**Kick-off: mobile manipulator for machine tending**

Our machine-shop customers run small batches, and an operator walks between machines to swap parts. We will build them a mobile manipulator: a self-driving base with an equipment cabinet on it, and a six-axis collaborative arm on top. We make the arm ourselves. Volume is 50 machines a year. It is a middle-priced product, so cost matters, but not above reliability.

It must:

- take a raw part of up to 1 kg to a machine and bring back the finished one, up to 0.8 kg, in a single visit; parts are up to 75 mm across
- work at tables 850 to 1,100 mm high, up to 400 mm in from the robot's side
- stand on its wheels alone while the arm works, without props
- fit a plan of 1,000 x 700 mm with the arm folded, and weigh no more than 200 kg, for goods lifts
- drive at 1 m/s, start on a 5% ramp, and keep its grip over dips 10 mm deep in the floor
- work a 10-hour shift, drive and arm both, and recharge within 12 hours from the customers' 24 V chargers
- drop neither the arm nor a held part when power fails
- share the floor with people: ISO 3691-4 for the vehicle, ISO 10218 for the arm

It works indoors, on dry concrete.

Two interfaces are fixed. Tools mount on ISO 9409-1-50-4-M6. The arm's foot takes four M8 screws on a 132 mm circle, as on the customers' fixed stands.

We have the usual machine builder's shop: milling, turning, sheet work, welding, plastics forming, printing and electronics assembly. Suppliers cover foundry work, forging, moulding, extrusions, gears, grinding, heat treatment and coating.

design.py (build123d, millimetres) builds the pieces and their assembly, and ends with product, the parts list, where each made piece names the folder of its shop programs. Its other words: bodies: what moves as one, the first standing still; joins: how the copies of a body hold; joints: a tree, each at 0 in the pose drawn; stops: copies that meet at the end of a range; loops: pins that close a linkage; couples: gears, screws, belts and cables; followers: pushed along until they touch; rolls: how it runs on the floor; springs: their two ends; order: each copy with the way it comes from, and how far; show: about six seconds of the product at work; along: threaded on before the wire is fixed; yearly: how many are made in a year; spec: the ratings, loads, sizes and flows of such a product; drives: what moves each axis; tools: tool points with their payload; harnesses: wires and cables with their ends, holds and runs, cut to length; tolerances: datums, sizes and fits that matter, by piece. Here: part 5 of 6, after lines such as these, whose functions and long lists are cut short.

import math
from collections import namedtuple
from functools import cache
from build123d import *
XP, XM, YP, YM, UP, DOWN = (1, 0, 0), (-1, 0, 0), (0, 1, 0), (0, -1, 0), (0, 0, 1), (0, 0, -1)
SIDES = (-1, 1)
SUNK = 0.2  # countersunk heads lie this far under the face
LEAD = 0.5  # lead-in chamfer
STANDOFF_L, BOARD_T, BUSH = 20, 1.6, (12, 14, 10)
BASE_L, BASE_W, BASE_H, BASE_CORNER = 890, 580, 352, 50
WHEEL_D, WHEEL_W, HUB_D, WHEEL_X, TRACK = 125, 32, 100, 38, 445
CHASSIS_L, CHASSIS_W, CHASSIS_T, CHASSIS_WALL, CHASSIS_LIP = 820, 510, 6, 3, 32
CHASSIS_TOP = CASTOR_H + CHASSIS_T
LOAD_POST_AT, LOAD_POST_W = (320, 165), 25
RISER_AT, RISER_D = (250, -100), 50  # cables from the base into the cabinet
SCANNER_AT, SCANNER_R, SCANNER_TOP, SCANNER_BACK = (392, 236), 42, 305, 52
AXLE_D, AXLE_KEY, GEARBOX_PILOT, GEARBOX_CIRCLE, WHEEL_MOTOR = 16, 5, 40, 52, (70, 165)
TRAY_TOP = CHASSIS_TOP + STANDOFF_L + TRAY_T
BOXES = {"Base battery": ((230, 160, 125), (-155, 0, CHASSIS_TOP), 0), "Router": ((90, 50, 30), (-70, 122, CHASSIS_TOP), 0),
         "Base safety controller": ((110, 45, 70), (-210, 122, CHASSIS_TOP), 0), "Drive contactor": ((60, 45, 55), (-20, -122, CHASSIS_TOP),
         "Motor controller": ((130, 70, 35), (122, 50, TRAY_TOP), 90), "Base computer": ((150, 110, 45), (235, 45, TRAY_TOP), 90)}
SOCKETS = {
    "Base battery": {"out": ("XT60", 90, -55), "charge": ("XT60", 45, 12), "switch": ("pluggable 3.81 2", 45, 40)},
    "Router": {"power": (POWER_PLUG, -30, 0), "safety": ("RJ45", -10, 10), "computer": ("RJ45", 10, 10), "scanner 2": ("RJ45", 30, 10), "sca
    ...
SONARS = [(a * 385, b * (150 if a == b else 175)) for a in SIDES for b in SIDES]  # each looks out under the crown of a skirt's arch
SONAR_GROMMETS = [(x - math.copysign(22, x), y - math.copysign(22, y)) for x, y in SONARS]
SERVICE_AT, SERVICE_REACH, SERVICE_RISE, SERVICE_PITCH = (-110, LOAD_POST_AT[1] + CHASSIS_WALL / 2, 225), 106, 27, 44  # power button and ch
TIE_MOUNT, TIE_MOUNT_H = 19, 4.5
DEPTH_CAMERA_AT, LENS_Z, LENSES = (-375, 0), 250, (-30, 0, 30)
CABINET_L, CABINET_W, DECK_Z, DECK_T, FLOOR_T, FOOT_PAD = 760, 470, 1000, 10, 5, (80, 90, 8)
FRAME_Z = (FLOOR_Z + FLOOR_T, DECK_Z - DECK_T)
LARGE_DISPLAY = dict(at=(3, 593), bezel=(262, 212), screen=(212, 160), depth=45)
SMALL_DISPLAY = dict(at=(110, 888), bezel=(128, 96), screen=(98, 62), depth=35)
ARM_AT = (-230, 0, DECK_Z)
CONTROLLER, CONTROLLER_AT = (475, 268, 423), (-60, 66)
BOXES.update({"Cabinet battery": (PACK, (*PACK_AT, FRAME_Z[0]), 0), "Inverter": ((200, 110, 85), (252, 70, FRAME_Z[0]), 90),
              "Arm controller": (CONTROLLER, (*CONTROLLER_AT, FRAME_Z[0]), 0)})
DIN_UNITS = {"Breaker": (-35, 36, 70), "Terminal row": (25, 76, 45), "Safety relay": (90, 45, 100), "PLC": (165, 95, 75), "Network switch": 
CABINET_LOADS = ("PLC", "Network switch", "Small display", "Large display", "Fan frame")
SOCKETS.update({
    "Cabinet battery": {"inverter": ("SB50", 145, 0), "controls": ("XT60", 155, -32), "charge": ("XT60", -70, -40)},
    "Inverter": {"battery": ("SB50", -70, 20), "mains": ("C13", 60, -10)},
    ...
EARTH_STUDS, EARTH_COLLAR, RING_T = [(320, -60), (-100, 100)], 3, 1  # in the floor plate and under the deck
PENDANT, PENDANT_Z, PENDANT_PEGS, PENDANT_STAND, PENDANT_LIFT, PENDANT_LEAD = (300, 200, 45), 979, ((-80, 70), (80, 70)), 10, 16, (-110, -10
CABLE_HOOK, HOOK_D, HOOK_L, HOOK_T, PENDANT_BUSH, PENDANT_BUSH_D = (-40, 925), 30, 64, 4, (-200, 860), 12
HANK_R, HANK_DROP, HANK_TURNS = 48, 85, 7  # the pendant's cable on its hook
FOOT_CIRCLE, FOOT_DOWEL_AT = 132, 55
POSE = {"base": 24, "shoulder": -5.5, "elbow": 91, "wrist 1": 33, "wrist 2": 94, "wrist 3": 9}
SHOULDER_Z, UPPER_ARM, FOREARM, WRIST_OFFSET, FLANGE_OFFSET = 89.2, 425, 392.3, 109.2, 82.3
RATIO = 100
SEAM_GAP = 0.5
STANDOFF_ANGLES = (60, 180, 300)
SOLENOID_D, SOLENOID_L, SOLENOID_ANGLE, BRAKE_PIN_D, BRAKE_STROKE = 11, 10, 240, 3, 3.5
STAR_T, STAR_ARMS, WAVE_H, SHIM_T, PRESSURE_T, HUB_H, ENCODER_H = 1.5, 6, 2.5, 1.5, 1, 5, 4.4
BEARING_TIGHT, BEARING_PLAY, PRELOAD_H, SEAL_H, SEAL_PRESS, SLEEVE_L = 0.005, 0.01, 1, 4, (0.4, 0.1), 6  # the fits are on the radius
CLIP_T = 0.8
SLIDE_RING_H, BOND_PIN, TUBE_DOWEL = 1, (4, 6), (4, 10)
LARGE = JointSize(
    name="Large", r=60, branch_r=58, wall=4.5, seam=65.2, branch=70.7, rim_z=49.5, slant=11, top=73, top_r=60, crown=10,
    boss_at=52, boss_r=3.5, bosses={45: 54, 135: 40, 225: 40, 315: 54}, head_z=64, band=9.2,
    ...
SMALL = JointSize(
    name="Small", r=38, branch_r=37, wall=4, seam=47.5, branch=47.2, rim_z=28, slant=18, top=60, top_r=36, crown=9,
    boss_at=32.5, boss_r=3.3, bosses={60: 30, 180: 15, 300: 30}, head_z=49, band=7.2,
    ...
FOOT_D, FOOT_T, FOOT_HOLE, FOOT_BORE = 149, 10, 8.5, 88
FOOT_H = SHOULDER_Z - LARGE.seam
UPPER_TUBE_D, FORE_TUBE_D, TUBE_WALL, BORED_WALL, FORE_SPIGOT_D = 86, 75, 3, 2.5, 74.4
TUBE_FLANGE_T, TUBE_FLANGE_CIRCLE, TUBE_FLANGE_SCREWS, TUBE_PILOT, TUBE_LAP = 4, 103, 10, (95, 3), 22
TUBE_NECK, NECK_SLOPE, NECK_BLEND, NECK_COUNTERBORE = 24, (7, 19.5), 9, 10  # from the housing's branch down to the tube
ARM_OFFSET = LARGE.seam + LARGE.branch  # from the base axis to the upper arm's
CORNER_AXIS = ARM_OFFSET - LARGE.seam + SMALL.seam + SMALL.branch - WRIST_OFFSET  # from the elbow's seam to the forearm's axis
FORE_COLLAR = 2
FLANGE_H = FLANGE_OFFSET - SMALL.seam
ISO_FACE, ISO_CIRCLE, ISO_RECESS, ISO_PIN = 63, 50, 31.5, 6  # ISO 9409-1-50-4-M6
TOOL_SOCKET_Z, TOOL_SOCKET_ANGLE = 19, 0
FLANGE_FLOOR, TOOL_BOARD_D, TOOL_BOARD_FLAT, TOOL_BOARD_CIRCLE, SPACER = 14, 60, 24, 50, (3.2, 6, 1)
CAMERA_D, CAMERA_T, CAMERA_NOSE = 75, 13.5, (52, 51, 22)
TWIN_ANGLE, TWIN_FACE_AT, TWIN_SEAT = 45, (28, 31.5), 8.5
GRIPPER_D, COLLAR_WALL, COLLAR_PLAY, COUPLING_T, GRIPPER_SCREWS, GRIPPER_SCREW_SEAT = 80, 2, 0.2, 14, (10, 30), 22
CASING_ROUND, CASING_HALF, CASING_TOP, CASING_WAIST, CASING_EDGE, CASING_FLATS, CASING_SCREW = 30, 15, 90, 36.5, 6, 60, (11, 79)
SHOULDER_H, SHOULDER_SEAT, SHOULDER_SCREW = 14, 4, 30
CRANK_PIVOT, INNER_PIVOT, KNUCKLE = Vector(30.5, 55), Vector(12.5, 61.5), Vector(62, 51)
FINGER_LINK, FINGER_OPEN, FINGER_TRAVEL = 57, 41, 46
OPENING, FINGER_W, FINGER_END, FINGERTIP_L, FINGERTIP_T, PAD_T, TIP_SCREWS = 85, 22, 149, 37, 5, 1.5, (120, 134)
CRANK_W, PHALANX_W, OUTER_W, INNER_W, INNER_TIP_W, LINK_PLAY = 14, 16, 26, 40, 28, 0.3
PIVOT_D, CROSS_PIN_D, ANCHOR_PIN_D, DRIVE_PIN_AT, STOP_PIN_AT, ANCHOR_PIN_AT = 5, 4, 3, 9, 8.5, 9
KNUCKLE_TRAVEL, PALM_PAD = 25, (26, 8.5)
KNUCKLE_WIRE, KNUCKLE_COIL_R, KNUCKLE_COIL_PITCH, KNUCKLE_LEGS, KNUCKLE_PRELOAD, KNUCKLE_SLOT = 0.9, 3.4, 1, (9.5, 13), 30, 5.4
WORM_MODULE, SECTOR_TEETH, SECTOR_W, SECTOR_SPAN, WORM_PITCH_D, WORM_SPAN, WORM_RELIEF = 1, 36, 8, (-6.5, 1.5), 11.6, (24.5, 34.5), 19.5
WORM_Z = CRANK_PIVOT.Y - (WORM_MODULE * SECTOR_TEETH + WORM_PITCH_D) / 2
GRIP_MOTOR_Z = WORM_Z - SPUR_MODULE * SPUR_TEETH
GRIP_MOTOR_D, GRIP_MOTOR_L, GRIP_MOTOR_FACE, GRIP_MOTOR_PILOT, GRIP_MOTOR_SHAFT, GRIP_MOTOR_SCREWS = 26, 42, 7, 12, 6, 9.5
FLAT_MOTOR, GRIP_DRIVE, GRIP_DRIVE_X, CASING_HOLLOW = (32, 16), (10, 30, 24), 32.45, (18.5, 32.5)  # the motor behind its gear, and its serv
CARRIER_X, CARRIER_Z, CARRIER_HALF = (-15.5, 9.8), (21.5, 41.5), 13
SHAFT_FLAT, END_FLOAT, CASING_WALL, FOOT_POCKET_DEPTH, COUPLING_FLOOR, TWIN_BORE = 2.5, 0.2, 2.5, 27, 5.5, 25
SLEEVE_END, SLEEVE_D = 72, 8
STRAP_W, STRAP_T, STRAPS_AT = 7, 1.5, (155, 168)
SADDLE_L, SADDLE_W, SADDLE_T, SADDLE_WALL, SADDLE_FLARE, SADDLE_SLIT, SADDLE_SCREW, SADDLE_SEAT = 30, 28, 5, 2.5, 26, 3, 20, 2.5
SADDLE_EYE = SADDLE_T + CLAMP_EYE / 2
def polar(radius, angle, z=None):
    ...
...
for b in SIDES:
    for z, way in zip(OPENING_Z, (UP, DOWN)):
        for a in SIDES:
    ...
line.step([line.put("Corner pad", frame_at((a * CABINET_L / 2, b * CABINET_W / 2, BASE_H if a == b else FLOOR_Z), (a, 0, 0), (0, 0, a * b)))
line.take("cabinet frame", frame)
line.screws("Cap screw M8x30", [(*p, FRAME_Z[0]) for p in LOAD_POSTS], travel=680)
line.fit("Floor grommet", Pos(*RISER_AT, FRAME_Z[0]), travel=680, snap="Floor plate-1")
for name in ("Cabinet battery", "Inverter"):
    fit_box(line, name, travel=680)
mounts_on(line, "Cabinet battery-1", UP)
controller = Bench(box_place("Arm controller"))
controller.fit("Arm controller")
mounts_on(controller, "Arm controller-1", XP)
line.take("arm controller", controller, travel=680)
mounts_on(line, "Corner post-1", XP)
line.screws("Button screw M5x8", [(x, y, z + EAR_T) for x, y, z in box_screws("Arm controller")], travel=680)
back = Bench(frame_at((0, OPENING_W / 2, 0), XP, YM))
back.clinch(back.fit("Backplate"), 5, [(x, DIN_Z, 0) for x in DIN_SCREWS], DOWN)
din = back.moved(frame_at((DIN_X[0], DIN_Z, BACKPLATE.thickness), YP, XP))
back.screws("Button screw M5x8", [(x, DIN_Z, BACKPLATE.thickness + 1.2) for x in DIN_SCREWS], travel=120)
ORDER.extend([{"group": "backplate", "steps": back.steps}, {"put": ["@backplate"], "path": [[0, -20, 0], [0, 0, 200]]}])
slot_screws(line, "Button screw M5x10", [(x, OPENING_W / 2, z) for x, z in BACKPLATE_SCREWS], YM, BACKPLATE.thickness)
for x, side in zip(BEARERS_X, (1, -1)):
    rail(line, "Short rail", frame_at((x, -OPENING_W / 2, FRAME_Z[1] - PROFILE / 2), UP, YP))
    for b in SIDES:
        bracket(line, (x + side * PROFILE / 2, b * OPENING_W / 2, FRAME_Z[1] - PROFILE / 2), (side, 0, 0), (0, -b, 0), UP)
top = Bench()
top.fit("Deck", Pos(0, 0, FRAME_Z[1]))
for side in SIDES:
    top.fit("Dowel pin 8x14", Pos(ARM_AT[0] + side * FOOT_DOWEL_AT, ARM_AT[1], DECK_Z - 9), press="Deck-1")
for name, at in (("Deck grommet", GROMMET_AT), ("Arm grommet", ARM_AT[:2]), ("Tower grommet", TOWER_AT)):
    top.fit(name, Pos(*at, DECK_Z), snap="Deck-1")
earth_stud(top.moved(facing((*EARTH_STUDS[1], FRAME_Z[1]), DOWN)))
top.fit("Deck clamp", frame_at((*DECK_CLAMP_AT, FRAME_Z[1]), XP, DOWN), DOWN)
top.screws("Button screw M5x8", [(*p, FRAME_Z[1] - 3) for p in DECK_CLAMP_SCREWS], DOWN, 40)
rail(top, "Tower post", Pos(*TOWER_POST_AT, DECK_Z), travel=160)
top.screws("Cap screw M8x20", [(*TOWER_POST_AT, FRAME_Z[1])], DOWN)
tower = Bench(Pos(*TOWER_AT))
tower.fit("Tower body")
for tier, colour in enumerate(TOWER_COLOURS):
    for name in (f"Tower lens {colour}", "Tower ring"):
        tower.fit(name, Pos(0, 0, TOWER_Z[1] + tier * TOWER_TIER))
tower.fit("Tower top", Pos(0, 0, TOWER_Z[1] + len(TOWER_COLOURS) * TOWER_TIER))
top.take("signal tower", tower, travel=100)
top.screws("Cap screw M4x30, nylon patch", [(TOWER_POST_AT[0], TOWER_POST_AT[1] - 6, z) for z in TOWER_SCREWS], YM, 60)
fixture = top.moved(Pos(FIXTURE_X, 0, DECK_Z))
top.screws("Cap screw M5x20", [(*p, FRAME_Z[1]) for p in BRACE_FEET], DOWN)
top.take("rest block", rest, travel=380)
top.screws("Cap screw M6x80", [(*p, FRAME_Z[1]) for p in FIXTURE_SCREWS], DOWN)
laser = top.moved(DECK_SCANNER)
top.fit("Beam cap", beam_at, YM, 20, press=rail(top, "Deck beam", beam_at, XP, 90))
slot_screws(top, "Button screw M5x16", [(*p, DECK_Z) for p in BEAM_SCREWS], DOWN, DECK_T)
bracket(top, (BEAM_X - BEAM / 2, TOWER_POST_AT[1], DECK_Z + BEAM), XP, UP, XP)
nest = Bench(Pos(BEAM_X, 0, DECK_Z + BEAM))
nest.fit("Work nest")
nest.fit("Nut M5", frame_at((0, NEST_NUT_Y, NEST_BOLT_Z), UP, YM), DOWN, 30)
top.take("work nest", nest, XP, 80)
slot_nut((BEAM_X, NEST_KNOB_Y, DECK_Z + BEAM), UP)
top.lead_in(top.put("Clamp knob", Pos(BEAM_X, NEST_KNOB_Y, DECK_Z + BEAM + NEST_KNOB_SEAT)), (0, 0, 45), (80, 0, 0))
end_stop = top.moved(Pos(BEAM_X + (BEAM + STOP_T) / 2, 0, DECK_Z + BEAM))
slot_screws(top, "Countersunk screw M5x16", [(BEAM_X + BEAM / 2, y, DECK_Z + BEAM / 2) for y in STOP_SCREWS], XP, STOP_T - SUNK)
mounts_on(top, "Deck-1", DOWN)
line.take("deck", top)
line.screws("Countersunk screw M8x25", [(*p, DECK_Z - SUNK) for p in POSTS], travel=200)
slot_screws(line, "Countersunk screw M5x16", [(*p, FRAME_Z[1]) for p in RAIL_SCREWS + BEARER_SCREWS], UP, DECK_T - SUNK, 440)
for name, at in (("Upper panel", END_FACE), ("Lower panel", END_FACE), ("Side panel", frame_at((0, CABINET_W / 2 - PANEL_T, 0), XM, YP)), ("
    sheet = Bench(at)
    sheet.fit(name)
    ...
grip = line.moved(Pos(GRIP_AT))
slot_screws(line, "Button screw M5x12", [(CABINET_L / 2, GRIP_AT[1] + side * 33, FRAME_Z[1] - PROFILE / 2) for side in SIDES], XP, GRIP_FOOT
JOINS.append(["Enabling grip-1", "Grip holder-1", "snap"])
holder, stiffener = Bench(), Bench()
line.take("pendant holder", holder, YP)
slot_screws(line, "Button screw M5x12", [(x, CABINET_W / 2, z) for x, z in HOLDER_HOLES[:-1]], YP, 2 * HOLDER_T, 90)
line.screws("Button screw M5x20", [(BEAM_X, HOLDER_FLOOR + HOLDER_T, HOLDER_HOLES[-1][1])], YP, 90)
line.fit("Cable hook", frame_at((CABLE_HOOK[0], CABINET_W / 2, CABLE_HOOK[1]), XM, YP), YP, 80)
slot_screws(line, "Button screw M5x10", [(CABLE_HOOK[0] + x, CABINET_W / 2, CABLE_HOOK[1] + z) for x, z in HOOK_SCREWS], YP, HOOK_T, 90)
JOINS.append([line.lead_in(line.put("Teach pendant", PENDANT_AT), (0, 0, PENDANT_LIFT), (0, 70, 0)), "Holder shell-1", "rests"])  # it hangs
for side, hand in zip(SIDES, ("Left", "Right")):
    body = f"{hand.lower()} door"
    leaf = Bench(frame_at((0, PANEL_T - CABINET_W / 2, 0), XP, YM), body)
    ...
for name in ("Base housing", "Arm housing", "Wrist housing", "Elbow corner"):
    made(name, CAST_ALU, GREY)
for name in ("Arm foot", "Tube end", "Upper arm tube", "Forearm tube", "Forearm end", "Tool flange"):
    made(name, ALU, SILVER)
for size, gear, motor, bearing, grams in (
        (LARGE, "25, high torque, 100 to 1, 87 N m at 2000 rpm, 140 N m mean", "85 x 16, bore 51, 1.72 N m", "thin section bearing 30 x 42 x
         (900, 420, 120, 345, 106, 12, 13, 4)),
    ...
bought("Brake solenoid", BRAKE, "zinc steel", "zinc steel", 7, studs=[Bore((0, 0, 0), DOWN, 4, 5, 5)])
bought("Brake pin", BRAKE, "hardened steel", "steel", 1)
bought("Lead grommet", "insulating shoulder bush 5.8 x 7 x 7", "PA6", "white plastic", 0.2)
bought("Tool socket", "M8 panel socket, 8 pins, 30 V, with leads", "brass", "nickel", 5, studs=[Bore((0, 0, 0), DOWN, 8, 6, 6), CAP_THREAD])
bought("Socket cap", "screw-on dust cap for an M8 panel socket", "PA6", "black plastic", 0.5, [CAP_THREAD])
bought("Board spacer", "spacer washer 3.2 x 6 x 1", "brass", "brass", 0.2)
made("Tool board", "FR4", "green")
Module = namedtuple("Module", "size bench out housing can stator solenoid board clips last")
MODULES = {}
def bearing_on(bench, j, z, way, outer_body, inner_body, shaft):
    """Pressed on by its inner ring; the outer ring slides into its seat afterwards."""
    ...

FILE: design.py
def joint_module(name, j, housing_name, frame, body, socket, out_body, forward):
    """Builds one joint aside. The output disc is clocked to the socket that takes it; forward: the output is the moving side."""
    n, rotor_body = j.name, f"{name} rotor"
    whole, drive, rotor, out = Bench(frame, body), Bench(frame, body), Bench(frame, rotor_body), Bench(socket, out_body)
    shaft = rotor.fit(f"{n} rotor shaft")
    magnets = rotor.fit(f"{n} rotor", Pos(0, 0, j.stack_z - 2), glue=shaft)
    can = drive.fit(f"{n} motor can")
    JOINS.append([bearing_on(rotor, j, j.can_end, UP, body, rotor_body, shaft), can, "glue"])  # this bearing locates the rotor
    rotor.fit(f"{n} sleeve bearing", Pos(0, 0, j.shaft_end - SLEEVE_L), press=shaft)
    drive.fit("Lead grommet", Pos(lead_exit(j, j.can_top)), glue=can)
    winding = drive.fit(f"{n} stator", Pos(0, 0, j.stack_z), DOWN, glue=can)
    drive.take(f"{name} rotor", rotor, DOWN, 90)
    gear = drive.step([drive.put(f"{n} reducer case"), out.put(f"{n} reducer output"), rotor.put(f"{n} wave generator"),
                       drive.put(f"{n} reducer seal", Pos(0, 0, j.gear_end - SEAL_H))], DOWN)
    JOINS.append([gear[2], shaft, "press"])
    bearing_on(drive, j, j.front_z, DOWN, out_body, rotor_body, shaft)  # this one floats, on a spring that preloads both
    brake_at = polar(j.brake_at, SOLENOID_ANGLE, j.can_top)
    solenoid, pin = drive.step([drive.put("Brake solenoid", Pos(brake_at)), drive.put("Brake pin", Pos(brake_at), f"{name} brake pin")])
    drive.fit(f"{n} shim ring", Pos(0, 0, j.shim_z), body=rotor_body)
    washer = drive.fit(f"{n} wave washer", Pos(0, 0, j.shim_z + SHIM_T), body=rotor_body)
    star = drive.fit(f"{n} brake star", Pos(0, 0, j.star_z), body=f"{name} brake star")
    drive.fit(f"{n} pressure washer", Pos(0, 0, j.star_z + STAR_T), body=rotor_body)
    drive.fit(f"{n} circlip", Pos(0, 0, j.clip_z), body=rotor_body, snap=shaft)
    drive.fit(f"{n} motor encoder ring", Pos(0, 0, j.encoder_z), body=rotor_body, glue=shaft)
    drive.step([drive.put("Standoff", Pos(polar(j.standoff_at, a, j.can_top)) * Rot(0, 0, 30)) for a in STANDOFF_ANGLES])
    case = whole.fit(housing_name)
    whole.take(f"{name} drive", drive, DOWN, 110)
    whole.screws(f"Cap screw M{j.thread}x{j.lengths[0]}", [(*h.at[:2], j.seat - j.gear_flange) for h in ledge_holes(j)], DOWN, 40)
    disc = out.fit(f"{n} output disc")
    tube = out.fit(f"{n} cable tube", press=disc)
    out.fit(f"{n} wire bush", facing((0, 0, -j.spigot_l), DOWN), DOWN, press=tube)
    out.fit(f"{n} preload washer", Pos(0, 0, j.disc_floor), travel=130)
    whole.take(f"{name} output", out, DOWN, 125)
    out = Bench(socket, out_body, whole.steps)
    out.screws(f"Cap screw M{j.thread}x{j.lengths[1]}", circle_of(j.out_circle / 2, j.gear_screws, j.thread + 0.2 - j.spigot_l), DOWN)
    board = whole.fit(f"{n} joint board", Pos(0, 0, j.board_z))
    out.fit(f"{n} output encoder ring", Pos(0, 0, j.board_z + j.seam))
    out.fit(f"{n} shaft nut", Pos(0, 0, j.nut_z + j.seam))
    out.fit(f"{n} wire bush", Pos(0, 0, j.tube_end + j.seam), press=tube)
    clips = {}
    for a in STANDOFF_ANGLES:  # two of the board's three screws stand on posts, where they also clamp the bus's clips
        seat = whole.moved(Rot(0, 0, a) * Pos(j.standoff_at, 0, j.board_z + BOARD_T))
        if a != STANDOFF_ANGLES[2 if forward else 0]:
            seat.fit("Long standoff" if j is LARGE else "Standoff", Rot(0, 0, 30))
            seat = seat.moved(Pos(0, 0, j.post))
            clips[a] = seat, seat.fit(f"{n} bus clip")
        last, = seat.screws("Cap screw M3x6", [(0, 0, CLIP_T if a in clips else 0)], travel=45)

    on, moves = (body, out_body) if forward else (out_body, body)
    whole.joint(name, moves, axis=UP if name in ("base", "wrist 1") else DOWN, on=on, range=[-360 - POSE[name], 360 - POSE[name]])
    whole.joint(f"{name} rotor", rotor_body, axis=UP if name in ("shoulder", "wrist 1") else DOWN)
    whole.joint(f"{name} slip clutch", f"{name} brake star", (0, 0, j.star_z), on=rotor_body, holds_by=[washer, star])
    whole.joint(f"{name} brake", f"{name} brake pin", brake_at, kind="slide", range=[0, BRAKE_STROKE], holds_by=[solenoid, pin])
    STOPS.extend({"joint": f"{name} brake", "at": end, "between": [pin, solenoid]} for end in (0, BRAKE_STROKE))
    COUPLES.append({"follows": f"{name} rotor", "drive": name, "ratio": -RATIO, "between": [gear[2], gear[1]], "unit": True})
    rated, peak = (120, 150) if j is LARGE else (14, 28)  # rated: the lower of the motor's torque through the gear at 70%, and the reducer's mean torque
    DRIVES.append({"joint": name, "by": [winding, magnets], "rated": rated, "peak": peak, "speed": 180, "brake": True})
    MODULES[name] = Module(j, whole, out, case, can, winding, solenoid, board, clips, last)
    return whole


def line_seam(j, socket, body, bench=line):
    """The ring that shuts a turning seam: the rubber band presses it against the joint's housing."""
    bench.moved(socket, body).fit(f"{j.name} slide ring", Pos(0, 0, SEAM_GAP - SLIDE_RING_H), travel=10)


def close_seam(j, socket, body, bench=line):
    """Radial screws through a socket into the spigot in it, and the rubber band that is stretched over them."""
    seam = bench.moved(socket, body)
    for a in radial_angles(j):
        seam.screws(f"Countersunk screw M{j.thread}x{j.radial[2]}", [polar(j.branch_r - SUNK, a, -j.radial[1])], polar(1, a, 0), j.radial[2] + 1)
    seam.steps.append({"put": [seam.put(f"{j.name} seam band", Pos(0, 0, SEAM_GAP - SLIDE_RING_H - j.band))], "in_place": "opened"})  # a closed ring, stretched open


def bond_end(bench, name, tube, d, collar):
    end = bench.fit(name, way=DOWN, glue=tube)
    for h in bond_pin_holes(d - 2 * SUNK, collar + TUBE_LAP / 2):
        bench.fit("Dowel pin {}x{}".format(*BOND_PIN), facing(h.at, h.along), tuple(-Vector(h.along)), 10, press=[tube, end])
    return end


foot = line.moved(Pos(ARM_AT))
shoulder_at = foot.frame * Pos(0, 0, SHOULDER_Z) * Rot(0, 0, POSE["base"])
upper_at = shoulder_at * Rot(0, POSE["shoulder"], 0)
fore_at = upper_at * Pos(0, 0, UPPER_ARM) * Rot(0, POSE["elbow"], 0)
wrist1_at = fore_at * Pos(0, -WRIST_OFFSET, FOREARM) * Rot(0, POSE["wrist 1"], 0)
wrist2_at = wrist1_at * Pos(0, 0, SMALL.seam + SMALL.branch) * Rot(0, 0, POSE["wrist 2"])
tool_at = wrist2_at * Pos(0, -FLANGE_OFFSET, 0) * Rot(90, 0, 0) * Rot(0, 0, 180 + POSE["wrist 3"])  # z points out of the flange
corner_at = fore_at * frame_at((0, -LARGE.branch, 0), UP, YP)
flange_at = tool_at * Rot(0, 180, 0)
HOUSING_AT = [shoulder_at * Rot(0, 0, -90), upper_at * frame_at((0, -ARM_OFFSET, 0), UP, YM), upper_at * frame_at((0, -ARM_OFFSET, UPPER_ARM), DOWN, YM),
              fore_at * frame_at((0, CORNER_AXIS - LARGE.branch, FOREARM), DOWN, YP), wrist1_at * frame_at((0, 0, 0), YP, DOWN), wrist2_at * frame_at((0, 0, 0), DOWN, YP)]
SOCKET_AT = [at * size.socket for at, size in zip(HOUSING_AT, [LARGE] * 3 + [SMALL] * 3)]

foot.fit("Arm foot")
foot.screws("Cap screw M8x20", circle_of(FOOT_CIRCLE / 2, 4, FOOT_T, 45))
foot_socket, turret = foot.frame * Pos(0, 0, FOOT_H), Bench()
turret.take("base joint", joint_module("base", LARGE, "Base housing", HOUSING_AT[0], "shoulder", foot_socket, "chassis", False))
line_seam(LARGE, SOCKET_AT[0], "shoulder", turret)
turret.moved(SOCKET_AT[0]).take("shoulder joint", joint_module("shoulder", LARGE, "Arm housing", HOUSING_AT[1], "upper arm", SOCKET_AT[0], "shoulder", False), UP, 40)
close_seam(LARGE, SOCKET_AT[0], "shoulder", turret)
line_seam(LARGE, foot_socket, "chassis")
line.take("base and shoulder", turret, UP, 40)
close_seam(LARGE, foot_socket, "chassis")

upper = Bench(SOCKET_AT[1], "upper arm")
upper_tube = upper.fit("Upper arm tube", Pos(0, 0, TUBE_NECK))
for socket in SOCKET_AT[1:3]:
    seat = Bench(socket, "upper arm", upper.steps)
    tube_end = bond_end(seat, "Tube end", upper_tube, UPPER_TUBE_D, TUBE_NECK)
    seat.fit("Dowel pin {}x{}".format(*TUBE_DOWEL), Pos(TUBE_FLANGE_CIRCLE / 2, 0, TUBE_DOWEL_HOLE.depth - 1 - TUBE_DOWEL[1]), DOWN, 15, press=tube_end)
line.moved(SOCKET_AT[1]).take("upper arm tube", upper, UP, 30)
elbow_socket = corner_at * Rot(180, 0, 0)
line.moved(SOCKET_AT[2]).take("elbow joint", joint_module("elbow", LARGE, "Arm housing", HOUSING_AT[2], "upper arm", elbow_socket, "forearm", True), DOWN, 30)
for socket in SOCKET_AT[1:3]:
    seat = line.moved(socket, "upper arm")
    for h in tube_flange_holes():
        seat.lead_in(seat.put("Cap screw M5x12", Pos(*h.at[:2], TUBE_FLANGE_T)), (0, 0, 100), h.at)

fore = Bench(corner_at, "forearm")
corner = fore.fit("Elbow corner")
fore_tube = fore.fit("Forearm tube", CORNER_SOCKET_AT, XP, glue=corner)
for h in corner_tube_holes():
    fore.screws("Countersunk screw M3x8", [Vector(h.at) + Vector(h.along) * SUNK], tuple(-Vector(h.along)))
bond_end(Bench(SOCKET_AT[3], "forearm", fore.steps), "Forearm end", fore_tube, FORE_TUBE_D, FORE_COLLAR)
line_seam(LARGE, elbow_socket, "forearm", Bench(steps=fore.steps))
line.moved(corner_at).take("forearm tube", fore, UP, 30)
close_seam(LARGE, elbow_socket, "forearm")

flange_socket = flange_at * Pos(0, 0, FLANGE_H)
for k, name, body, out_body in ((3, "wrist 1", "forearm", "wrist 1 link"), (4, "wrist 2", "wrist 1 link", "wrist 2 link"), (5, "wrist 3", "wrist 2 link", "tool")):
    module = joint_module(name, SMALL, "Wrist housing", HOUSING_AT[k], body, (SOCKET_AT + [flange_socket])[k + 1], out_body, True)
    if k > 3:
        line_seam(SMALL, SOCKET_AT[k], body, Bench(steps=module.steps))
    line.moved(SOCKET_AT[k]).take(f"{name} joint", module, DOWN, 25)
    close_seam(SMALL, SOCKET_AT[k], body)
flange = Bench(flange_at, "tool")
flange.fit("Tool flange")
tool_socket = flange.fit("Tool socket", facing(polar(SMALL.branch_r - LEAD, TOOL_SOCKET_ANGLE, TOOL_SOCKET_Z), polar(1, TOOL_SOCKET_ANGLE, 0)), polar(1, TOOL_SOCKET_ANGLE, 0), 20)
flange.step([flange.put("Board spacer", Pos(p)) for p in TOOL_BOARD_SCREWS])
tool_board = flange.fit("Tool board", Pos(0, 0, FLANGE_FLOOR + SPACER[2]))
tool_board_screws = flange.screws("Cap screw M3x8", [(x, y, z + SPACER[2] + BOARD_T) for x, y, z in TOOL_BOARD_SCREWS], travel=30)
Bench(PLACES["Tool socket"][0], "tool", flange.steps).fit("Socket cap", travel=15)
line_seam(SMALL, flange_socket, "tool", Bench(steps=flange.steps))
line.moved(flange_at).take("tool flange", flange, DOWN, 25)
close_seam(SMALL, flange_socket, "tool")

for module in MODULES.values():
    j, top = module.size, line.moved(module.bench.frame, module.bench.body)
    top.fit(f"{j.name} gasket", j.rim.location)
    top.fit(f"{j.name} cap")
    for h in boss_holes(j):
        top.screws(f"Cap screw M3x{j.head_z - h.at[2] + 6}", [(*h.at[:2], j.head_z)], travel=60)


# ---------------------------------------------------------------- tool
for name in ("Twin bracket", "Gripper coupling", "Inner link", "Finger phalanx"):
    made(name, ALU, BLACK_ALU)
BRIGHT = {name: name for name in ("Rear casing", "Front casing", "Gripper collar", "Finger crank", "Outer link")}  # one gripper is bright, the other black
BLACK = {name: f"Black {name.lower()}" for name in BRIGHT}
for name in BRIGHT:
    made(name, ALU, SILVER)
    made(BLACK[name], ALU, BLACK_ALU, folder=PIECES[name]["folder"])
made("Fingertip", ALU, SILVER)
made("Shoulder cover", "PA12", "black plastic")
made("Gear carrier", ALU, "aluminium")
for name in ("Finger pad", "Palm pad"):
    made(name, "rubber NBR", "black rubber")
for name in ("Worm shaft", "Right worm sector", "Left worm sector"):  # they run in grease
    made(name, "case-hardening steel 16MnCr5", "steel")
for name in ("Shaft gear", "Motor pinion"):
    made(name, "alloy steel 42CrMo4", "steel")
made("Knuckle spring", "spring steel", "steel")
GRIP_MOTOR = ("flat brushless motor 32 x 16, 24 V 30 W, with Hall sensors, on a two-stage planetary gear 26 x 26, 21 to 1: "
              "490 rpm idle, 0.6 N m at 400 rpm, peak 2.2 N m")
bought("Gripper motor", GRIP_MOTOR, "steel", "steel", 140, GRIP_MOTOR_THREADS)
bought("Gripper motor shaft", GRIP_MOTOR, "steel", "steel", 3.4)
bought("Worm bush", "wrapped bush 14 x 16 x 10, PTFE lined", "bronze", "bronze", 3.5)
GRIP_SERVO = "potted servo drive module 30 x 24 x 10, 24 V, 2 A, peak 6 A, RS-485, with its cable"
bought("Gripper drive", GRIP_SERVO, "epoxy on aluminium", "black plastic", 14)
bought("Gripper cable sleeve", GRIP_SERVO, "TPE", "#b9bfc0 plastic", 2)

# Its cable brings 24 V beside the USB pair; one plug takes both at the controller
bought("Wrist camera", "wrist camera for ISO 9409-1-50-4-M6, 24 V 3.5 W, USB", "aluminium", "#1c2028 paint", 160)


def gripper(name, frame, finished):
    whole = Bench(frame, "tool")
    flat = whole.moved(Plane.XZ.location)  # x across, y toward the fingers, z along the pins
    train = flat.aside()
    carrier = train.fit("Gear carrier")
    for x, way in zip(CARRIER_X, (XP, XM)):
        train.fit("Worm bush", facing((x, WORM_Z, 0), way), tuple(-Vector(way)), press=carrier)
    motor_at = frame_at((GRIP_MOTOR_FACE, GRIP_MOTOR_Z, 0), YP, XP)
    motor, rotor = train.step([train.put("Gripper motor", motor_at), train.put("Gripper motor shaft", motor_at, f"{name} motor")], XM)
    train.screws("Countersunk screw M2.5x8", [(CARRIER_X[1] - SUNK, GRIP_MOTOR_Z, side * GRIP_MOTOR_SCREWS) for side in SIDES], XP)
    worms = train.fit("Worm shaft", frame_at((0, WORM_Z, 0), YP, XP), XP, 80, f"{name} worms")
    gear = train.fit("Shaft gear", frame_at((CARRIER_X[1] + 0.2, WORM_Z, 0), YP, XP), XP, 40, f"{name} worms", press=worms)
    pinion = train.fit("Motor pinion", frame_at((CARRIER_X[1] + 0.2, GRIP_MOTOR_Z, 0), YP, XP), XP, 40, f"{name} motor", glue=rotor)
    halves = [flat, flat.moved(Rot(0, 180, 0))]
    casing = flat.fit(finished["Rear casing"])
    flat.take(f"{name} gear train", train, DOWN, 40)
    crank_at, knuckle_at = (Pos(p) * Rot(0, 0, CRANK_ANGLE) for p in (CRANK_PIVOT, KNUCKLE))
    sectors, cranks = [], []
    for k, (half, hand) in enumerate(zip(halves, ("Right", "Left")), 1):
        lever = half.aside(body=f"{name} crank {k}")
        cranks.append(lever.fit(finished["Finger crank"], crank_at))
        sectors.append(lever.fit(f"{hand} worm sector", Pos(CRANK_PIVOT) * Pos(0, 0, -SECTOR_W / 2) * Rot(0, 0, -90), YM, 30))
        lever.fit(f"Dowel pin {CROSS_PIN_D}x{CRANK_W}", crank_at * Pos(DRIVE_PIN_AT, 0, -CRANK_W / 2), press=[cranks[-1], sectors[-1]])
        lever.fit(f"Dowel pin {ANCHOR_PIN_D}x{CRANK_W}", knuckle_at * Pos(ANCHOR_PIN) * Pos(0, 0, -CRANK_W / 2), press=cranks[-1])
        flat.steps.append({"group": f"{name} crank {k}", "steps": lever.steps})
        flat.lead_in(f"@{name} crank {k}", (0, 3, 0), (0, 0, -40))
    casings = [casing, halves[1].fit(finished["Front casing"])]
    for half, shell in zip(halves, casings):
        half.screws("Cap screw M4x20", [(*CASING_SCREW, CASING_HALF - 4.2)])
        half.fit("Palm pad", frame_at((0, CASING_TOP, PALM_PAD[1] / 2 + 0.2), XP, YP), YP, glue=shell)
    for k, (half, crank) in enumerate(zip(halves, cranks), 1):
        driven, knuckled, guided, tip = (half.moved(body=f"{name} {part} {k}") for part in ("crank", "outer link", "inner link", "finger"))
        coil = driven.moved(knuckle_at * Rot(0, 0, KNUCKLE_START))
        spring = driven.fit("Knuckle spring", knuckle_at * Rot(0, 0, KNUCKLE_START), polar(1, CRANK_ANGLE, 0), 30)
        outer = knuckled.fit(finished["Outer link"], Pos(KNUCKLE) * Rot(0, 0, OUTER_ANGLE), XP)
        inner = guided.fit("Inner link", Pos(INNER_PIVOT) * Rot(0, 0, 90 - FINGER_OPEN), YP)
        finger = tip.aside()
        finger.fit("Finger phalanx", Pos(FINGER_ROOT))
        jaw = finger.fit("Fingertip", frame_at((OPENING / 2 + PAD_T, FINGER_END, 0), DOWN, XP), XM)
        finger.screws("Cap screw M3x10", [(FINGER_ROOT.X + TIP_SEAT + 5.5, y, 0) for y in TIP_SCREWS], XP, 30)
        finger.fit("Finger pad", frame_at((OPENING / 2, FINGER_END, 0), DOWN, XP), XM, glue=jaw)
        half.take(f"{name} finger {k}", finger, YP)
        *_, stop_pin = [bench.fit(f"Dowel pin {d}x{length}", Pos(at.X, at.Y, -length / 2), press=into) for bench, at, d, length, into in (
            (driven, CRANK_PIVOT, PIVOT_D, 2 * CASING_HALF, crank), (guided, INNER_PIVOT, PIVOT_D, INNER_W, inner), (guided, FINGER_ROOT, PIVOT_D, INNER_TIP_W, inner),
            (knuckled, KNUCKLE, PIVOT_D, OUTER_W, outer), (knuckled, KNUCKLE + OUTER_ARM, PIVOT_D, OUTER_W, outer),
            (knuckled, KNUCKLE + STOP_PIN.rotate(Axis.Z, CRANK_ANGLE), CROSS_PIN_D, OUTER_W, outer))]
        crank_joint, knuckle = name if k == 1 else driven.body, f"{name} knuckle {k}"
        half.joint(crank_joint, driven.body, CRANK_PIVOT, range=[0, FINGER_TRAVEL])
        driven.joint(knuckle, knuckled.body, KNUCKLE, DOWN, range=[0, KNUCKLE_TRAVEL], after={name: KNUCKLE_TRAVEL})
        STOPS.append({"joint": crank_joint, "at": 0, "between": [crank, casing]})
        STOPS.extend({"joint": knuckle, "at": end, "between": [stop_pin, crank]} for end in (0, KNUCKLE_TRAVEL))
        FOLLOWERS.append({"joint": knuckle, "between": [stop_pin, crank], "toward": -1})
        SPRINGS.append({"copy": spring, "from": [driven.body, coil.moved(Rot(0, 0, KNUCKLE_WOUND)).point(KNUCKLE_COIL_R, KNUCKLE_LEGS[0], KNUCKLE_COIL_H / 2)],
                        "to": [knuckled.body, coil.point(KNUCKLE_COIL_R, -KNUCKLE_LEGS[1], -KNUCKLE_COIL_H / 2)]})
        half.joint(guided.body, guided.body, INNER_PIVOT)
        guided.joint(tip.body, tip.body, FINGER_ROOT)
        LOOPS.append({"between": [tip.body, knuckled.body], "at": half.point(*(KNUCKLE + OUTER_ARM)), "axis": half.way(UP)})
    whole.fit(finished["Gripper collar"], way=DOWN, travel=45)
    outlet = Pos(GRIP_DRIVE_X, -SLEEVE_D / 2 - 0.1, 0)
    drive, _ = flat.step([flat.put("Gripper drive", outlet), flat.put("Gripper cable sleeve", outlet * Rot(0, 90, 0))], YM, 35)
    JOINS.append([drive, casing, "glue"])  # heat-conducting
    flat.joint(f"{name} worms", f"{name} worms", (0, WORM_Z, 0), XP)
    flat.joint(f"{name} motor", f"{name} motor", (GRIP_MOTOR_FACE, GRIP_MOTOR_Z, 0), XP)
    COUPLES.extend([{"follows": f"{name} worms", "drive": name, "ratio": -SECTOR_TEETH, "between": [worms, sectors[0]]},
                    {"follows": f"{name} crank 2", "drive": f"{name} worms", "ratio": -1 / SECTOR_TEETH, "between": [sectors[1], worms]},
                    {"follows": f"{name} motor", "drive": f"{name} worms", "ratio": -1, "between": [pinion, gear]}])
    # 0.6 N m, and 2.2 at the peak, through 36 to 1 at 40%: the pads grip with 70 N at rated torque, and with 235 N at 27 N m.
    DRIVES.append({"joint": name, "by": [motor, rotor], "rated": 8, "peak": 30, "speed": 80, "brake": True})
    # Either gripper takes a raw part of 1.3 kg; of the arm's 5 kg, that and the 2.7 kg tool leave 1 kg for the finished part in the other.
    TOOLS.append({"on": casing, "at": whole.point(0, 0, FINGER_END - FINGERTIP_L / 2), "payload_kg": 1.3})
    return whole


for name in ("Forearm strap", "Upper arm strap"):
    bought(name, f"hook and loop cable strap {STRAP_W} x {400 if 'Fore' in name else 300}", "nylon webbing", "black plastic", 3, flexible=True)
forearm = line.moved(fore_at * Pos(0, CORNER_AXIS - LARGE.branch, 0), "forearm")
STRAPS = {forearm.put("Forearm strap", Pos(0, 0, z - STRAP_W / 2)): fore_tube for z in STRAPS_AT}
STRAPS[upper.put("Upper arm strap", Pos(0, 0, TUBE_NECK - 0.2))] = upper_tube
ORDER.append({"put": list(STRAPS), "in_place": "wound"})
JOINS.extend([strap, tube, "tie"] for strap, tube in STRAPS.items())
SADDLES = {}
for name, side in (("base", 1), ("shoulder", -1), ("wrist 2", 1), ("wrist 3", -1)):
    j, barrel = MODULES[name].size, MODULES[name].bench
    made(f"{j.name} cable saddle", "PA12", "#8e9a96 plastic")
    seat = line.moved(barrel.frame * frame_at((0, side * (j.r + SADDLE_EYE), j.saddle_z + SADDLE_SCREW), (0, side, 0), UP), barrel.body)
    SADDLES[name] = {"by": seat.fit(f"{j.name} cable saddle", way=XP, travel=30), "at": seat.point(0, 0, 0), "along": seat.way(UP)}
    seat.screws(f"Button screw M{j.thread}x{2 * j.thread + 2}", [(SADDLE_SEAT - SADDLE_EYE, 0, -SADDLE_SCREW)], XP, 30)

tool = line.moved(tool_at, "tool")
tool.fit("Wrist camera")
twin = tool.aside(Pos(0, 0, CAMERA_T))
twin_bracket = twin.fit("Twin bracket")
twin.fit("Dowel pin 6x24", Pos(polar(ISO_CIRCLE / 2, 45, -19)), DOWN, press=twin_bracket)
tool.take("twin bracket", twin)
tool.screws("Cap screw M6x30", circle_of(ISO_CIRCLE / 2, 4, CAMERA_T + TWIN_SEAT), travel=80)
GRIPPERS = {}
for name, face, finished in zip(("gripper A", "gripper B"), TWIN_FACES, (BRIGHT, BLACK)):
    seat = tool.moved(Pos(0, 0, CAMERA_T) * face)
    seat.fit("Gripper coupling", travel=20)
    seat.screws("Cap screw M6x14", circle_of(ISO_CIRCLE / 2, 4, COUPLING_FLOOR, 45), travel=30)
    GRIPPERS[name] = gripper(name, seat.frame * Pos(0, 0, COUPLING_T), finished)
    seat.take(name, GRIPPERS[name], travel=30)
    seat.screws("Cap screw M4x30", [(a * GRIPPER_SCREWS[0], b * GRIPPER_SCREWS[1], COUPLING_T + GRIPPER_SCREW_SEAT) for a in SIDES for b in SIDES], travel=130)
    for turn in (0, 180):
        cover = seat.moved(Pos(0, 0, COUPLING_T + CASING_ROUND) * Rot(0, 0, turn))
        cover.fit("Shoulder cover", way=YP, travel=18)
        cover.screws("Cap screw M3x10", [(0, SHOULDER_SCREW, SHOULDER_SEAT)], travel=130)


# ================================================================ wiring
# Supply rails:
#   the power button switches the base battery; it is charged through the socket beside the button, the cabinet battery through the one in the front panel
#   base battery, 24 V 30 A -> power board: drives 25 A (through the contactor to the motor controller, which feeds both wheel motors, their encoders
#     and brakes), computer 3 A (feeds sonars and depth camera), router 1 A, lights 2 A, safety controller 2 A (feeds both scanners, the contactor's coil
#   cabinet battery, 24 V 40 A -> inverter, 230 V 3 A -> arm controller: 24 V 2 A for the grippers and the wrist camera, and the 48 V bus, 10 A, through
#     the three large joint boards, then behind the elbow's 3 A fuse through the three small ones (each feeds its motor and brake and carries both encoders'
#     sensors) to the tool board, which gives the tool socket 24 V 0.6 A
#   cabinet battery, second outlet 7.5 A -> breaker 6 A -> fused terminals, 2 A a way: PLC (tower), network switch, both displays, fan
# Both base scanners and the safety controller reach the computer by Ethernet, through the router.
# The stop button on the grip or the pendant opens both channels of the safety relay. That cuts the arm's bus and, through the base's safety controller, both the
# motor controller's torque and the drive contactor, whose mirror contact is watched. Nothing starts again until the green button resets the relay.
# A second cable joins relay and arm controller, with two channels for each signal. GUARD holds the arm, with its bus on, while the base moves, while someone is in the
# deck scanner's inner field, and in teaching unless the grip is in its middle position. SLOW limits its speed in the outer field and in teaching. Without STOWED, the
# relay keeps the base stopped.
FREE_LENGTHS = {  # of each run, in mm
    "battery lead": [160, 175], "service leads": [70, 340, 70, 310], "contactor feed": [160], "drive feed": [220], "wheel motor 1": [275], "wheel encoder 1": [260],
    "wheel motor 2": [265], "wheel encoder 2": [245], "computer feed": [130], "light control": [145], "drive bus": [105], "left loom": [350, 230, 275, 275, 140],
    "front sonar": [355, 255, 200], "right loom": [335, 155, 135, 165, 105, 315, 205, 310, 170, 145, 125, 245], "safety patch": [320], "rear scan data": [265, 205],
    "front scan data": [290, 270], "rear scanner": [265, 220, 155], "front scanner": [260, 195], "contactor coil": [160, 235], "rear sonar 3": [280],
    "rear sonar 4": [230], "left light": [195], "right light": [175, 220], "rear light": [125, 145], "riser": [155, 310, 385, 145, 145, 205, 225, 210],
    "inverter feed": [175, 145, 170], "mains cable": [235, 240], "frame earth": [205], "deck earth": [225], "breaker feed": [305, 370], "terminal feed": [135],
    "PLC feed": [185], "Network switch feed": [290], "relay status": [150], "PLC patch": [125], "Arm controller patch": [210], "Small display patch": [105],
    "Large display patch": [285], "arm stop": [110], "arm guard": [140], "pendant cable": [330, 3975], "panel loom": [285, 83, 200, 305, 375, 230, 170, 225, 195], "grip cable": [285, 1240],
    "charging lead": [270, 220], "tower cable": [310], "deck scanner cable": [510], "fan lead": [70, 220, 275, 185, 340], "base motor": [100], "base brake": [75],
    "shoulder motor": [100], "shoulder brake": [75], "elbow motor": [100], "elbow brake": [75], "wrist 1 motor": [75], "wrist 1 brake": [50], "wrist 2 motor": [75],
    "wrist 2 brake": [50], "wrist 3 motor": [75], "wrist 3 brake": [50], "bus to base": [60, 360], "bus to shoulder": [28, 285, 60], "bus to elbow": [28, 505, 28],
    "bus to wrist 1": [34, 655, 17], "bus to wrist 2": [33, 215, 17], "bus to wrist 3": [33, 215, 17], "bus to tool board": [33, 155], "tool socket leads": [30],
    "gripper A motor": [62], "gripper B motor": [62], "tool cables": [680, 520, 660, 980, 800, 1450, 170, 100, 680, 110, 640, 115]}
CORE_COLOURS = ("brown", "blue", "white", "green", "yellow", "grey", "pink", "red")


def end_on(bench, copy, by, at, out, row=None, **more):
    return {"on": copy, "by": by, "at": bench.point(*at), "out": bench.way(out), **({"row": bench.way(row)} if row else {}), **more}


def header(board, ref, **more):
    return {"board": board, "ref": ref, **more}


def socket_of(unit, name, **more):
    face = box_top(unit) if unit in BOXES else din_front(unit) if unit in DIN_UNITS else display_back(SMALL_DISPLAY if "Small" in unit else LARGE_DISPLAY)
    plug, x, y = SOCKETS[unit][name]
    return end_on(Bench(PLACES[unit][0] * face.location), f"{unit}-1", plug, (x, y, 0), UP, XP, keyed="marked sleeve", **more)


def lead_of(unit, number, at, out, row=None, by="lead", **more):
    return end_on(Bench(PLACES[unit][number - 1]), f"{unit}-{number}", by, at, out, row, **more)


def tie(copy, at, along, bundle=6, **more):
    """Sticks a tie mount on a copy, and gives the hold on it."""
    step, way, body = MOUNT_STEPS[copy]
    step.append(line.put("Tie mount", frame_at(at, along, way), body))
    JOINS.append([step[-1], copy, "glue"])
    return {"tie": step[-1], "at": tuple(Vector(at) + Vector(way) * (TIE_MOUNT_H + bundle / 2)), "along": along, **more}


def lay(name, after, way, wires=(), cable=None, **run):
    """Adds a connection to a harness. way: an end, points and holds, an end; wires: net, size and amps, pin for pin;
    cable: kind, diameter, amps, and the nets of its cores unless it is ready-made. Connections share the runs between shared holds."""
    if not HARNESSES or HARNESSES[-1]["name"] != name:
        HARNESSES.append({"name": name, "after": after, "ends": {}, "holds": {}, "runs": [], "wires": [], "cables": []})
    entry, stops = HARNESSES[-1], []
    for k, stop in enumerate(way):
        kind = "end" if k in (0, len(way) - 1) else "hold"
        table = entry[kind + "s"]
        if isinstance(stop, dict):
            stops.append([next((key for key, known in table.items() if known is stop), f"{kind} {len(table) + 1}")])
            table[stops[-1][0]] = stop
        else:
            stops[-1].append(list(stop))
    for (start, *points), (end, *_) in zip(stops, stops[1:]):
        if not any({start, end} == {r["via"][0], r["via"][-1]} for r in entry["runs"]):
            entry["runs"].append({"via": [start, FREE_LENGTHS[name][len(entry["runs"])], *points, end], **run})
    a, b = stops[0][0], stops[-1][0]
    entry["wires"] += [[net, f"{a}.{pin}", f"{b}.{pin}", *size] for pin, (net, *size) in enumerate(wires, 1)]
    if cable:
        kind, d, amps, *nets = cable
        cores = [[net, str(pin), str(pin), colour, amps] for pin, (net, colour) in enumerate(zip(nets, CORE_COLOURS), 1)]
        entry["cables"].append({"kind": kind, "d": d, "from": a, "to": b, **({"cores": cores} if cores else {"amps": amps})})


def pair(plus, size, amps, minus="GND"):
    return [(plus, f"{size} red", amps), (minus, f"{size} black", amps)]


def twin_cable(plus, amps):
    return "2x0.34 cable", 3.6, amps, plus, "GND"


ETHERNET, USB = ("Cat6 slim patch cable", 3.8, 0.1), ("black USB robot cable", 4, 0.7)
SCANNER_CABLE = ("8x0.14 cable", 5, 0.25, "+24V", "GND", "OSSD_1", "OSSD_2", "WARNING", "FIELD_1", "FIELD_2", "RESET")
DRIVE_STOP_CABLE = ("8x0.14 cable", 5, 0.05, "STO_1", "STO_1_RETURN", "STO_2", "STO_2_RETURN", "LEFT_A", "LEFT_B", "RIGHT_A", "RIGHT_B")
ENCODER_CABLE = ("8x0.14 robot cable", 5, 0.3, "+5V", "GND", "A", "B", "INDEX", "TEMP", "BRAKE", "BRAKE_RETURN")
STOP_NETS = ("STOP_1", "STOP_1_RETURN", "STOP_2", "STOP_2_RETURN")

# ---------------------------------------------------------------- wiring: base
BEFORE_COVER, POWER = "@skirt 4", "Power board-1"
WALL_FACE, BATTERY_TOP = LOAD_POST_AT[1] - CHASSIS_WALL / 2, CHASSIS_TOP + BOXES["Base battery"][0][2]
lay("battery lead", BEFORE_COVER, [socket_of("Base battery", "out"), (-45, -85, 328), tie("Side wall-1", (20, -WALL_FACE, 322), XP, 9), (85, -105, 295),
                                   header(POWER, "J1", keyed="male, where the outlet is female")], pair("+24V", "AWG12 silicone", 22)[::-1])
SERVICE_TIE = tie("Service bracket-1", (-77, 206, SERVICE_AT[2] + SERVICE_BRACKET.thickness), XP, 7)
lay("service leads", BEFORE_COVER, [lead_of("Charging socket", 1, (0, 0, -24), DOWN, XP, "solder", pitch=8), (-102, 218, 246), SERVICE_TIE, (-28, 160, 238), (-15, 105, 265), (-30, 45, 322),
                                    (-85, 20, 332), socket_of("Base battery", "charge")], pair("CHARGE", "AWG14 silicone", 15)[::-1])
lay("service leads", BEFORE_COVER, [lead_of("Contact block", 1, (0, 0, -48), DOWN, XP, "ferrule", pitch=12), SERVICE_TIE, (-35, 160, 238), (-25, 105, 265), (-38, 60, 318),
                                    (-90, 45, 325), socket_of("Base battery", "switch")], pair("BATTERY_ON", "AWG22", 0.01, "BATTERY_ON_RETURN"))
DRIVE_PAIR = pair("+24V_DRIVE", "AWG12 silicone", 18)[::-1]

lay("contactor feed", BEFORE_COVER, [header(POWER, "J2", keyed="female"), (75, -120, 265), (15, -130, 265), socket_of("Drive contactor", "in")], DRIVE_PAIR)
lay("drive feed", BEFORE_COVER, [socket_of("Drive contactor", "out"), (15, -95, 265), (100, -18, 265), socket_of("Motor controller", "power")], DRIVE_PAIR)
for k, side in enumerate(SIDES, 1):
    lay(f"wheel motor {k}", BEFORE_COVER, [lead_of("Wheel motor", k, (WHEEL_MOTOR[0] / 2, 0, -150), XP, UP, pitch=4), (WHEEL_X - 5, side * 32, 200), (65, 40 + side * 25, 268),
                                          socket_of("Motor controller", f"motor {k}")],
        [(f"PHASE_{phase}", f"AWG14 silicone {colour}", 10) for phase, colour in zip("UVW", ("yellow", "green", "blue"))], cover="braid")
    lay(f"wheel encoder {k}", BEFORE_COVER, [lead_of("Wheel motor", k, (WHEEL_MOTOR[0] / 2, 0, -128), XP), (WHEEL_X + 8, side * 54, 190), (90, 50 + side * 45, 245),
                                            socket_of("Motor controller", f"encoder {k}")], cable=ENCODER_CABLE)
lay("computer feed", BEFORE_COVER, [header(POWER, "J3", keyed="marked sleeve"), (150, -52, 255), (185, -25, 265), socket_of("Base computer", "power")], pair("+24V_COMPUTER", "AWG22", 1.7))
lay("light control", BEFORE_COVER, [header(POWER, "J10", keyed="marked sleeve"), (195, -85, 250), (215, -30, 265), socket_of("Base computer", "lights")], pair("LIGHTS_ON", "AWG24", 0.01))
lay("drive bus", BEFORE_COVER, [socket_of("Base computer", "drives"), (170, 82, 265), socket_of("Motor controller", "computer")],
    [(net, f"AWG24 {colour}", 0.05) for net, colour in zip(("CANH", "CANL", "GND"), CORE_COLOURS)], cover="twisted")


def from_sonar(k):
    a, b = (math.copysign(1, v) for v in SONARS[k - 1])
    return [lead_of("Ultrasonic sensor", k, (-10, 0, -13), XM), *[(*SONAR_GROMMETS[k - 1], z) for z in (150, 170)], (a * LOAD_POST_AT[0], b * 100, 255)]


def from_strip(k, along):
    return lead_of(f"{SKIRTS[k - 1][0]} LED strip", 2 - k % 2, (-3, 14, SKIRTS[k - 1][2][1] - along), XM)


def light_plug(k):
    return header(POWER, f"J{5 + k}", keyed="alike, any order")


SONAR_CABLE = ("3x0.14 cable", 3, 0.03, "+24V", "GND", "ECHO")
LIGHT_CABLE = ("2x0.14 cable", 3, 0.25, "+24V_LIGHTS", "LIGHTS")
LEFT_TIES = [tie("Side wall-1", (x, -WALL_FACE, 290), XP, 5) for x in (-150, 70)]
RIGHT_TIES = [tie("Side wall-2", (x, WALL_FACE, 315), XP, 10) for x in (-130, 20, 150)]
lay("left loom", BEFORE_COVER, [*from_sonar(1), *LEFT_TIES, (215, -80, 285), socket_of("Base computer", "sonar 1")], cable=SONAR_CABLE, cover="ties")
lay("left loom", BEFORE_COVER, [from_strip(4, 70), (-LOAD_POST_AT[0], -90, 220), *LEFT_TIES, (135, -135, 265), light_plug(2)], cable=LIGHT_CABLE)
lay("front sonar", BEFORE_COVER, [*from_sonar(2), *[tie("Side wall-2", (x, WALL_FACE, 255), XP, 2) for x in (-145, 100)], (240, 130, 265), socket_of("Base computer", "sonar 2")],
    cable=SONAR_CABLE)
lay("right loom", BEFORE_COVER, [lead_of("Depth camera", 1, (-35, 30, LENS_Z - CHASSIS_TOP), XP), (-LOAD_POST_AT[0], 80, 285), *RIGHT_TIES, (225, 115, 310),
                                 socket_of("Base computer", "camera")], cable=USB, cover="ties")
lay("right loom", BEFORE_COVER, [socket_of("Base safety controller", "power"), (-165, 145, 295), *RIGHT_TIES, (185, 120, 315), (170, -30, 300),
                                 header(POWER, "J5", keyed="marked sleeve")], cable=twin_cable("+24V_SAFETY", 1.3))
lay("right loom", BEFORE_COVER, [socket_of("Router", "power"), (-70, 140, 295), *RIGHT_TIES[1:], (175, 120, 315), (155, -30, 300),
                                 header(POWER, "J4", keyed="marked sleeve")], cable=twin_cable("+24V_ROUTER", 0.2))
lay("right loom", BEFORE_COVER, [socket_of("Router", "computer"), (-50, 140, 290), *RIGHT_TIES[1:], (205, 115, 305), socket_of("Base computer", "router")], cable=ETHERNET)
lay("right loom", BEFORE_COVER, [socket_of("Base safety controller", "drives"), (-182, 145, 300), *RIGHT_TIES[:2], (100, 130, 318), (138, 70, 300),
                                 socket_of("Motor controller", "safety")], cable=DRIVE_STOP_CABLE)
lay("safety patch", BEFORE_COVER, [socket_of("Base safety controller", "network"), (-235, 122, 322), (-150, 120, 325), (-90, 128, 275), socket_of("Router", "safety")], cable=ETHERNET)
SCAN_LEADS = [lead_of("Base scanner", k, (-SCANNER_BACK, 0, CHASSIS_TOP + 91), XM) for k in (1, 2)]
lay("rear scan data", BEFORE_COVER, [SCAN_LEADS[1], (310, 186, 250), (225, 162, 238), tie("Side wall-2", (110, WALL_FACE, 232), XM, 4), (20, 150, 255), (-25, 138, 262),
                                     socket_of("Router", "scanner 2")], cable=ETHERNET)
lay("front scan data", BEFORE_COVER, [SCAN_LEADS[0], (-310, -186, 252), (-215, -165, 265), tie("Base battery-1", (-195, -45, BATTERY_TOP), YP, 4), (-180, 30, 292), (-115, 85, 292),
                                      socket_of("Router", "scanner 1")], cable=ETHERNET)
SCANNER_LEADS = [lead_of("Base scanner", k, (-SCANNER_BACK, 0, CHASSIS_TOP + 100), XM) for k in (1, 2)]
lay("rear scanner", BEFORE_COVER, [SCANNER_LEADS[1], (310, 186, 262), (225, 162, 275), *[tie("Side wall-2", (x, WALL_FACE, 280), XM) for x in (110, -100)], (-190, 142, 275),
                                   socket_of("Base safety controller", "scanner 2", fitted_in_place=True)], cable=SCANNER_CABLE)
lay("front scanner", BEFORE_COVER, [SCANNER_LEADS[0], (-310, -186, 262), (-245, -165, 280), tie("Base battery-1", (-240, -40, BATTERY_TOP), YP), (-240, 80, 296),
                                    socket_of("Base safety controller", "scanner 1", fitted_in_place=True)], cable=SCANNER_CABLE)
lay("contactor coil", BEFORE_COVER, [socket_of("Base safety controller", "coil"), (-165, 85, 295), tie("Base battery-1", (-150, 0, BATTERY_TOP), YM, 4.4), (-130, -90, 290), (-55, -120, 265),
                                     socket_of("Drive contactor", "coil")], cable=("4x0.25 cable", 4.4, 0.2, "COIL", "GND", "MIRROR", "MIRROR_RETURN"))
for k, side in ((3, -1), (4, 1)):
    lay(f"rear sonar {k}", BEFORE_COVER, [*from_sonar(k), (290, 30 + side * 65, 265), socket_of("Base computer", f"sonar {k}")], cable=SONAR_CABLE)
lay("left light", BEFORE_COVER, [from_strip(1, 35), (40, -165, 220), (110, -140, 240), light_plug(1)], cable=LIGHT_CABLE)
lay("right light", BEFORE_COVER, [from_strip(2, -180), (180, 165, 205), tie("Electronics tray-1", (168, 60, TRAY_TOP), YM, 3), (172, -40, 215), (168, -100, 240), light_plug(3)], cable=LIGHT_CABLE)
lay("rear light", BEFORE_COVER, [from_strip(3, -60), (LOAD_POST_AT[0], -62, 205), tie("Electronics tray-1", (265, -65, TRAY_TOP), XM, 3), (195, -125, 235), light_plug(4)], cable=LIGHT_CABLE)

# ---------------------------------------------------------------- wiring: cabinet
BEFORE_DOORS = "@lower panel"
CONTROLLER_SIDE, UNDER_DECK = CONTROLLER_AT[0] + CONTROLLER[0] / 2, FRAME_Z[1]
RISER = [tie("Base battery-1", (-65, 30, BATTERY_TOP), YM, 9), (-20, -90, 300), tie("Side wall-1", (125, -WALL_FACE, 308), XP, 9), (225, -122, 308),
         (*RISER_AT, BASE_H), (*RISER_AT, 395), *[tie("Arm controller-1", (CONTROLLER_SIDE, -5, z), UP, 9, after=BEFORE_DOORS) for z in (490, 630, 770)]]
lay("riser", BEFORE_COVER, [socket_of("Router", "cabinet"), (-55, 100, 285), *RISER, (205, 30, 885), socket_of("Network switch", "base", after=BEFORE_DOORS)], cable=ETHERNET)
lay("riser", BEFORE_COVER, [socket_of("Base safety controller", "cabinet"), (-170, 105, 298), (-85, 80, 298), *RISER, (130, 20, 865),
                            socket_of("Safety relay", "base", after=BEFORE_DOORS)], cable=("8x0.25 cable", 6.3, 0.45, "+24V_SAFETY", "GND", *STOP_NETS, "BASE_STILL_1", "BASE_STILL_2"))
lay("inverter feed", BEFORE_DOORS, [socket_of("Cabinet battery", "inverter"), (172, -122, 812), (186, -68, 812),
                                    *[tie("Arm controller-1", (CONTROLLER_SIDE, -45, z), DOWN, 10) for z in (760, 620)], (210, -22, 555), socket_of("Inverter", "battery")], pair("+24V", "AWG10 silicone", 30))
lay("mains cable", BEFORE_DOORS, [socket_of("Inverter", "mains"), tie("Arm controller-1", (CONTROLLER_SIDE, 90, 700), UP), (180, 75, 850), socket_of("Arm controller", "mains")],
    cable=("3x1.0 mains cable", 6.3, 3))
EARTH_WIRE = [("PE", "2.5 mm2 green-yellow")]  # doors and panels carry only 24 V
lay("frame earth", BEFORE_DOORS, [lead_of("Inverter", 1, (-70, -35, BOXES["Inverter"][0][2]), UP, by="ferrule"), (305, 0, 490), (325, -5, 455), (322, -15, 385),
                                  end_on(line, "Earth stud-1", "ring M5", (*EARTH_STUDS[0], FRAME_Z[0] + EARTH_COLLAR), YP, UP)], EARTH_WIRE)
lay("deck earth", BEFORE_DOORS, [lead_of("Arm controller", 1, (-40, -10, CONTROLLER[2]), UP, by="ferrule"), (-100, 56, 965),
                                 end_on(line, "Earth stud-2", "ring M5", (*EARTH_STUDS[1], UNDER_DECK - EARTH_COLLAR), YM, DOWN)], EARTH_WIRE)
CONTROL_PAIR, LOAD_PAIR = pair("+24V", "AWG18", 3), pair("+24V", "AWG22", 0.8)
lay("breaker feed", BEFORE_DOORS, [socket_of("Cabinet battery", "controls"), (160, -155, 900), tie("Deck-1", (80, -120, UNDER_DECK), XM, 4), (0, -95, 925), (-35, -10, 860),
                                   socket_of("Breaker", "in")], CONTROL_PAIR)


def in_front(end, by=45):
    return tuple(Vector(end["at"]) + Vector(end["out"]) * by)


def jumper(name, first, last, **conductors):
    """A short loop in front of two units on the rail."""
    y = min(in_front(end)[1] for end in (first, last)) - 5
    lay(name, BEFORE_DOORS, [first, *[((3 * a["at"][0] + b["at"][0]) / 4, y, a["at"][2]) for a, b in ((first, last), (last, first))], last], **conductors)


jumper("terminal feed", socket_of("Breaker", "out"), socket_of("Terminal row", "in"), wires=CONTROL_PAIR)
for unit in CABINET_LOADS[:2]:
    jumper(f"{unit} feed", socket_of("Terminal row", unit), socket_of(unit, "power"), wires=LOAD_PAIR)
jumper("relay status", socket_of("Safety relay", "PLC"), socket_of("PLC", "relay"),
       wires=[(net, f"AWG22 {colour}", 0.01) for net, colour in zip(("STOPPED", "STOPPED_RETURN", "START", "START_RETURN"), CORE_COLOURS)])
jumper("PLC patch", socket_of("Network switch", "PLC"), socket_of("PLC", "network"), cable=ETHERNET)
for unit, way in (("Arm controller", [(225, 20, 862), (170, -20, 855)]), ("Small display", [(265, 68, 890)]), ("Large display", [(246, 55, 850), (260, 45, 700)])):
    lay(f"{unit} patch", BEFORE_DOORS, [socket_of("Network switch", unit), *way, socket_of(unit, "network")], cable=ETHERNET)
lay("arm stop", BEFORE_DOORS, [socket_of("Safety relay", "arm"), (94, 42, 845), socket_of("Arm controller", "safety")],
    cable=(*SCANNER_CABLE[:3], *STOP_NETS, *(f"PENDANT_{net}" for net in STOP_NETS)))
lay("arm guard", BEFORE_DOORS, [socket_of("Safety relay", "guard"), (92, 20, 855), socket_of("Arm controller", "guard")],
    cable=(*SCANNER_CABLE[:3], "GUARD_FEED", "GUARD_1", "GUARD_2", "SLOW_1", "SLOW_2", "STOWED_FEED", "STOWED_1", "STOWED_2"))
HANK = [(CABLE_HOOK[0] + x, CABINET_W / 2 + HOOK_T + 6 + 6 * turn / 360, CABLE_HOOK[1] + HOOK_D / 2 + 4.5 - HANK_R + z - (HANK_DROP if z < 0 else 0))
        for turn in range(15, 360 * HANK_TURNS, 30) for x, z in [polar(HANK_R, turn - 90)]]
PENDANT_END = lead_of("Teach pendant", 1, PENDANT_LEAD, YM)
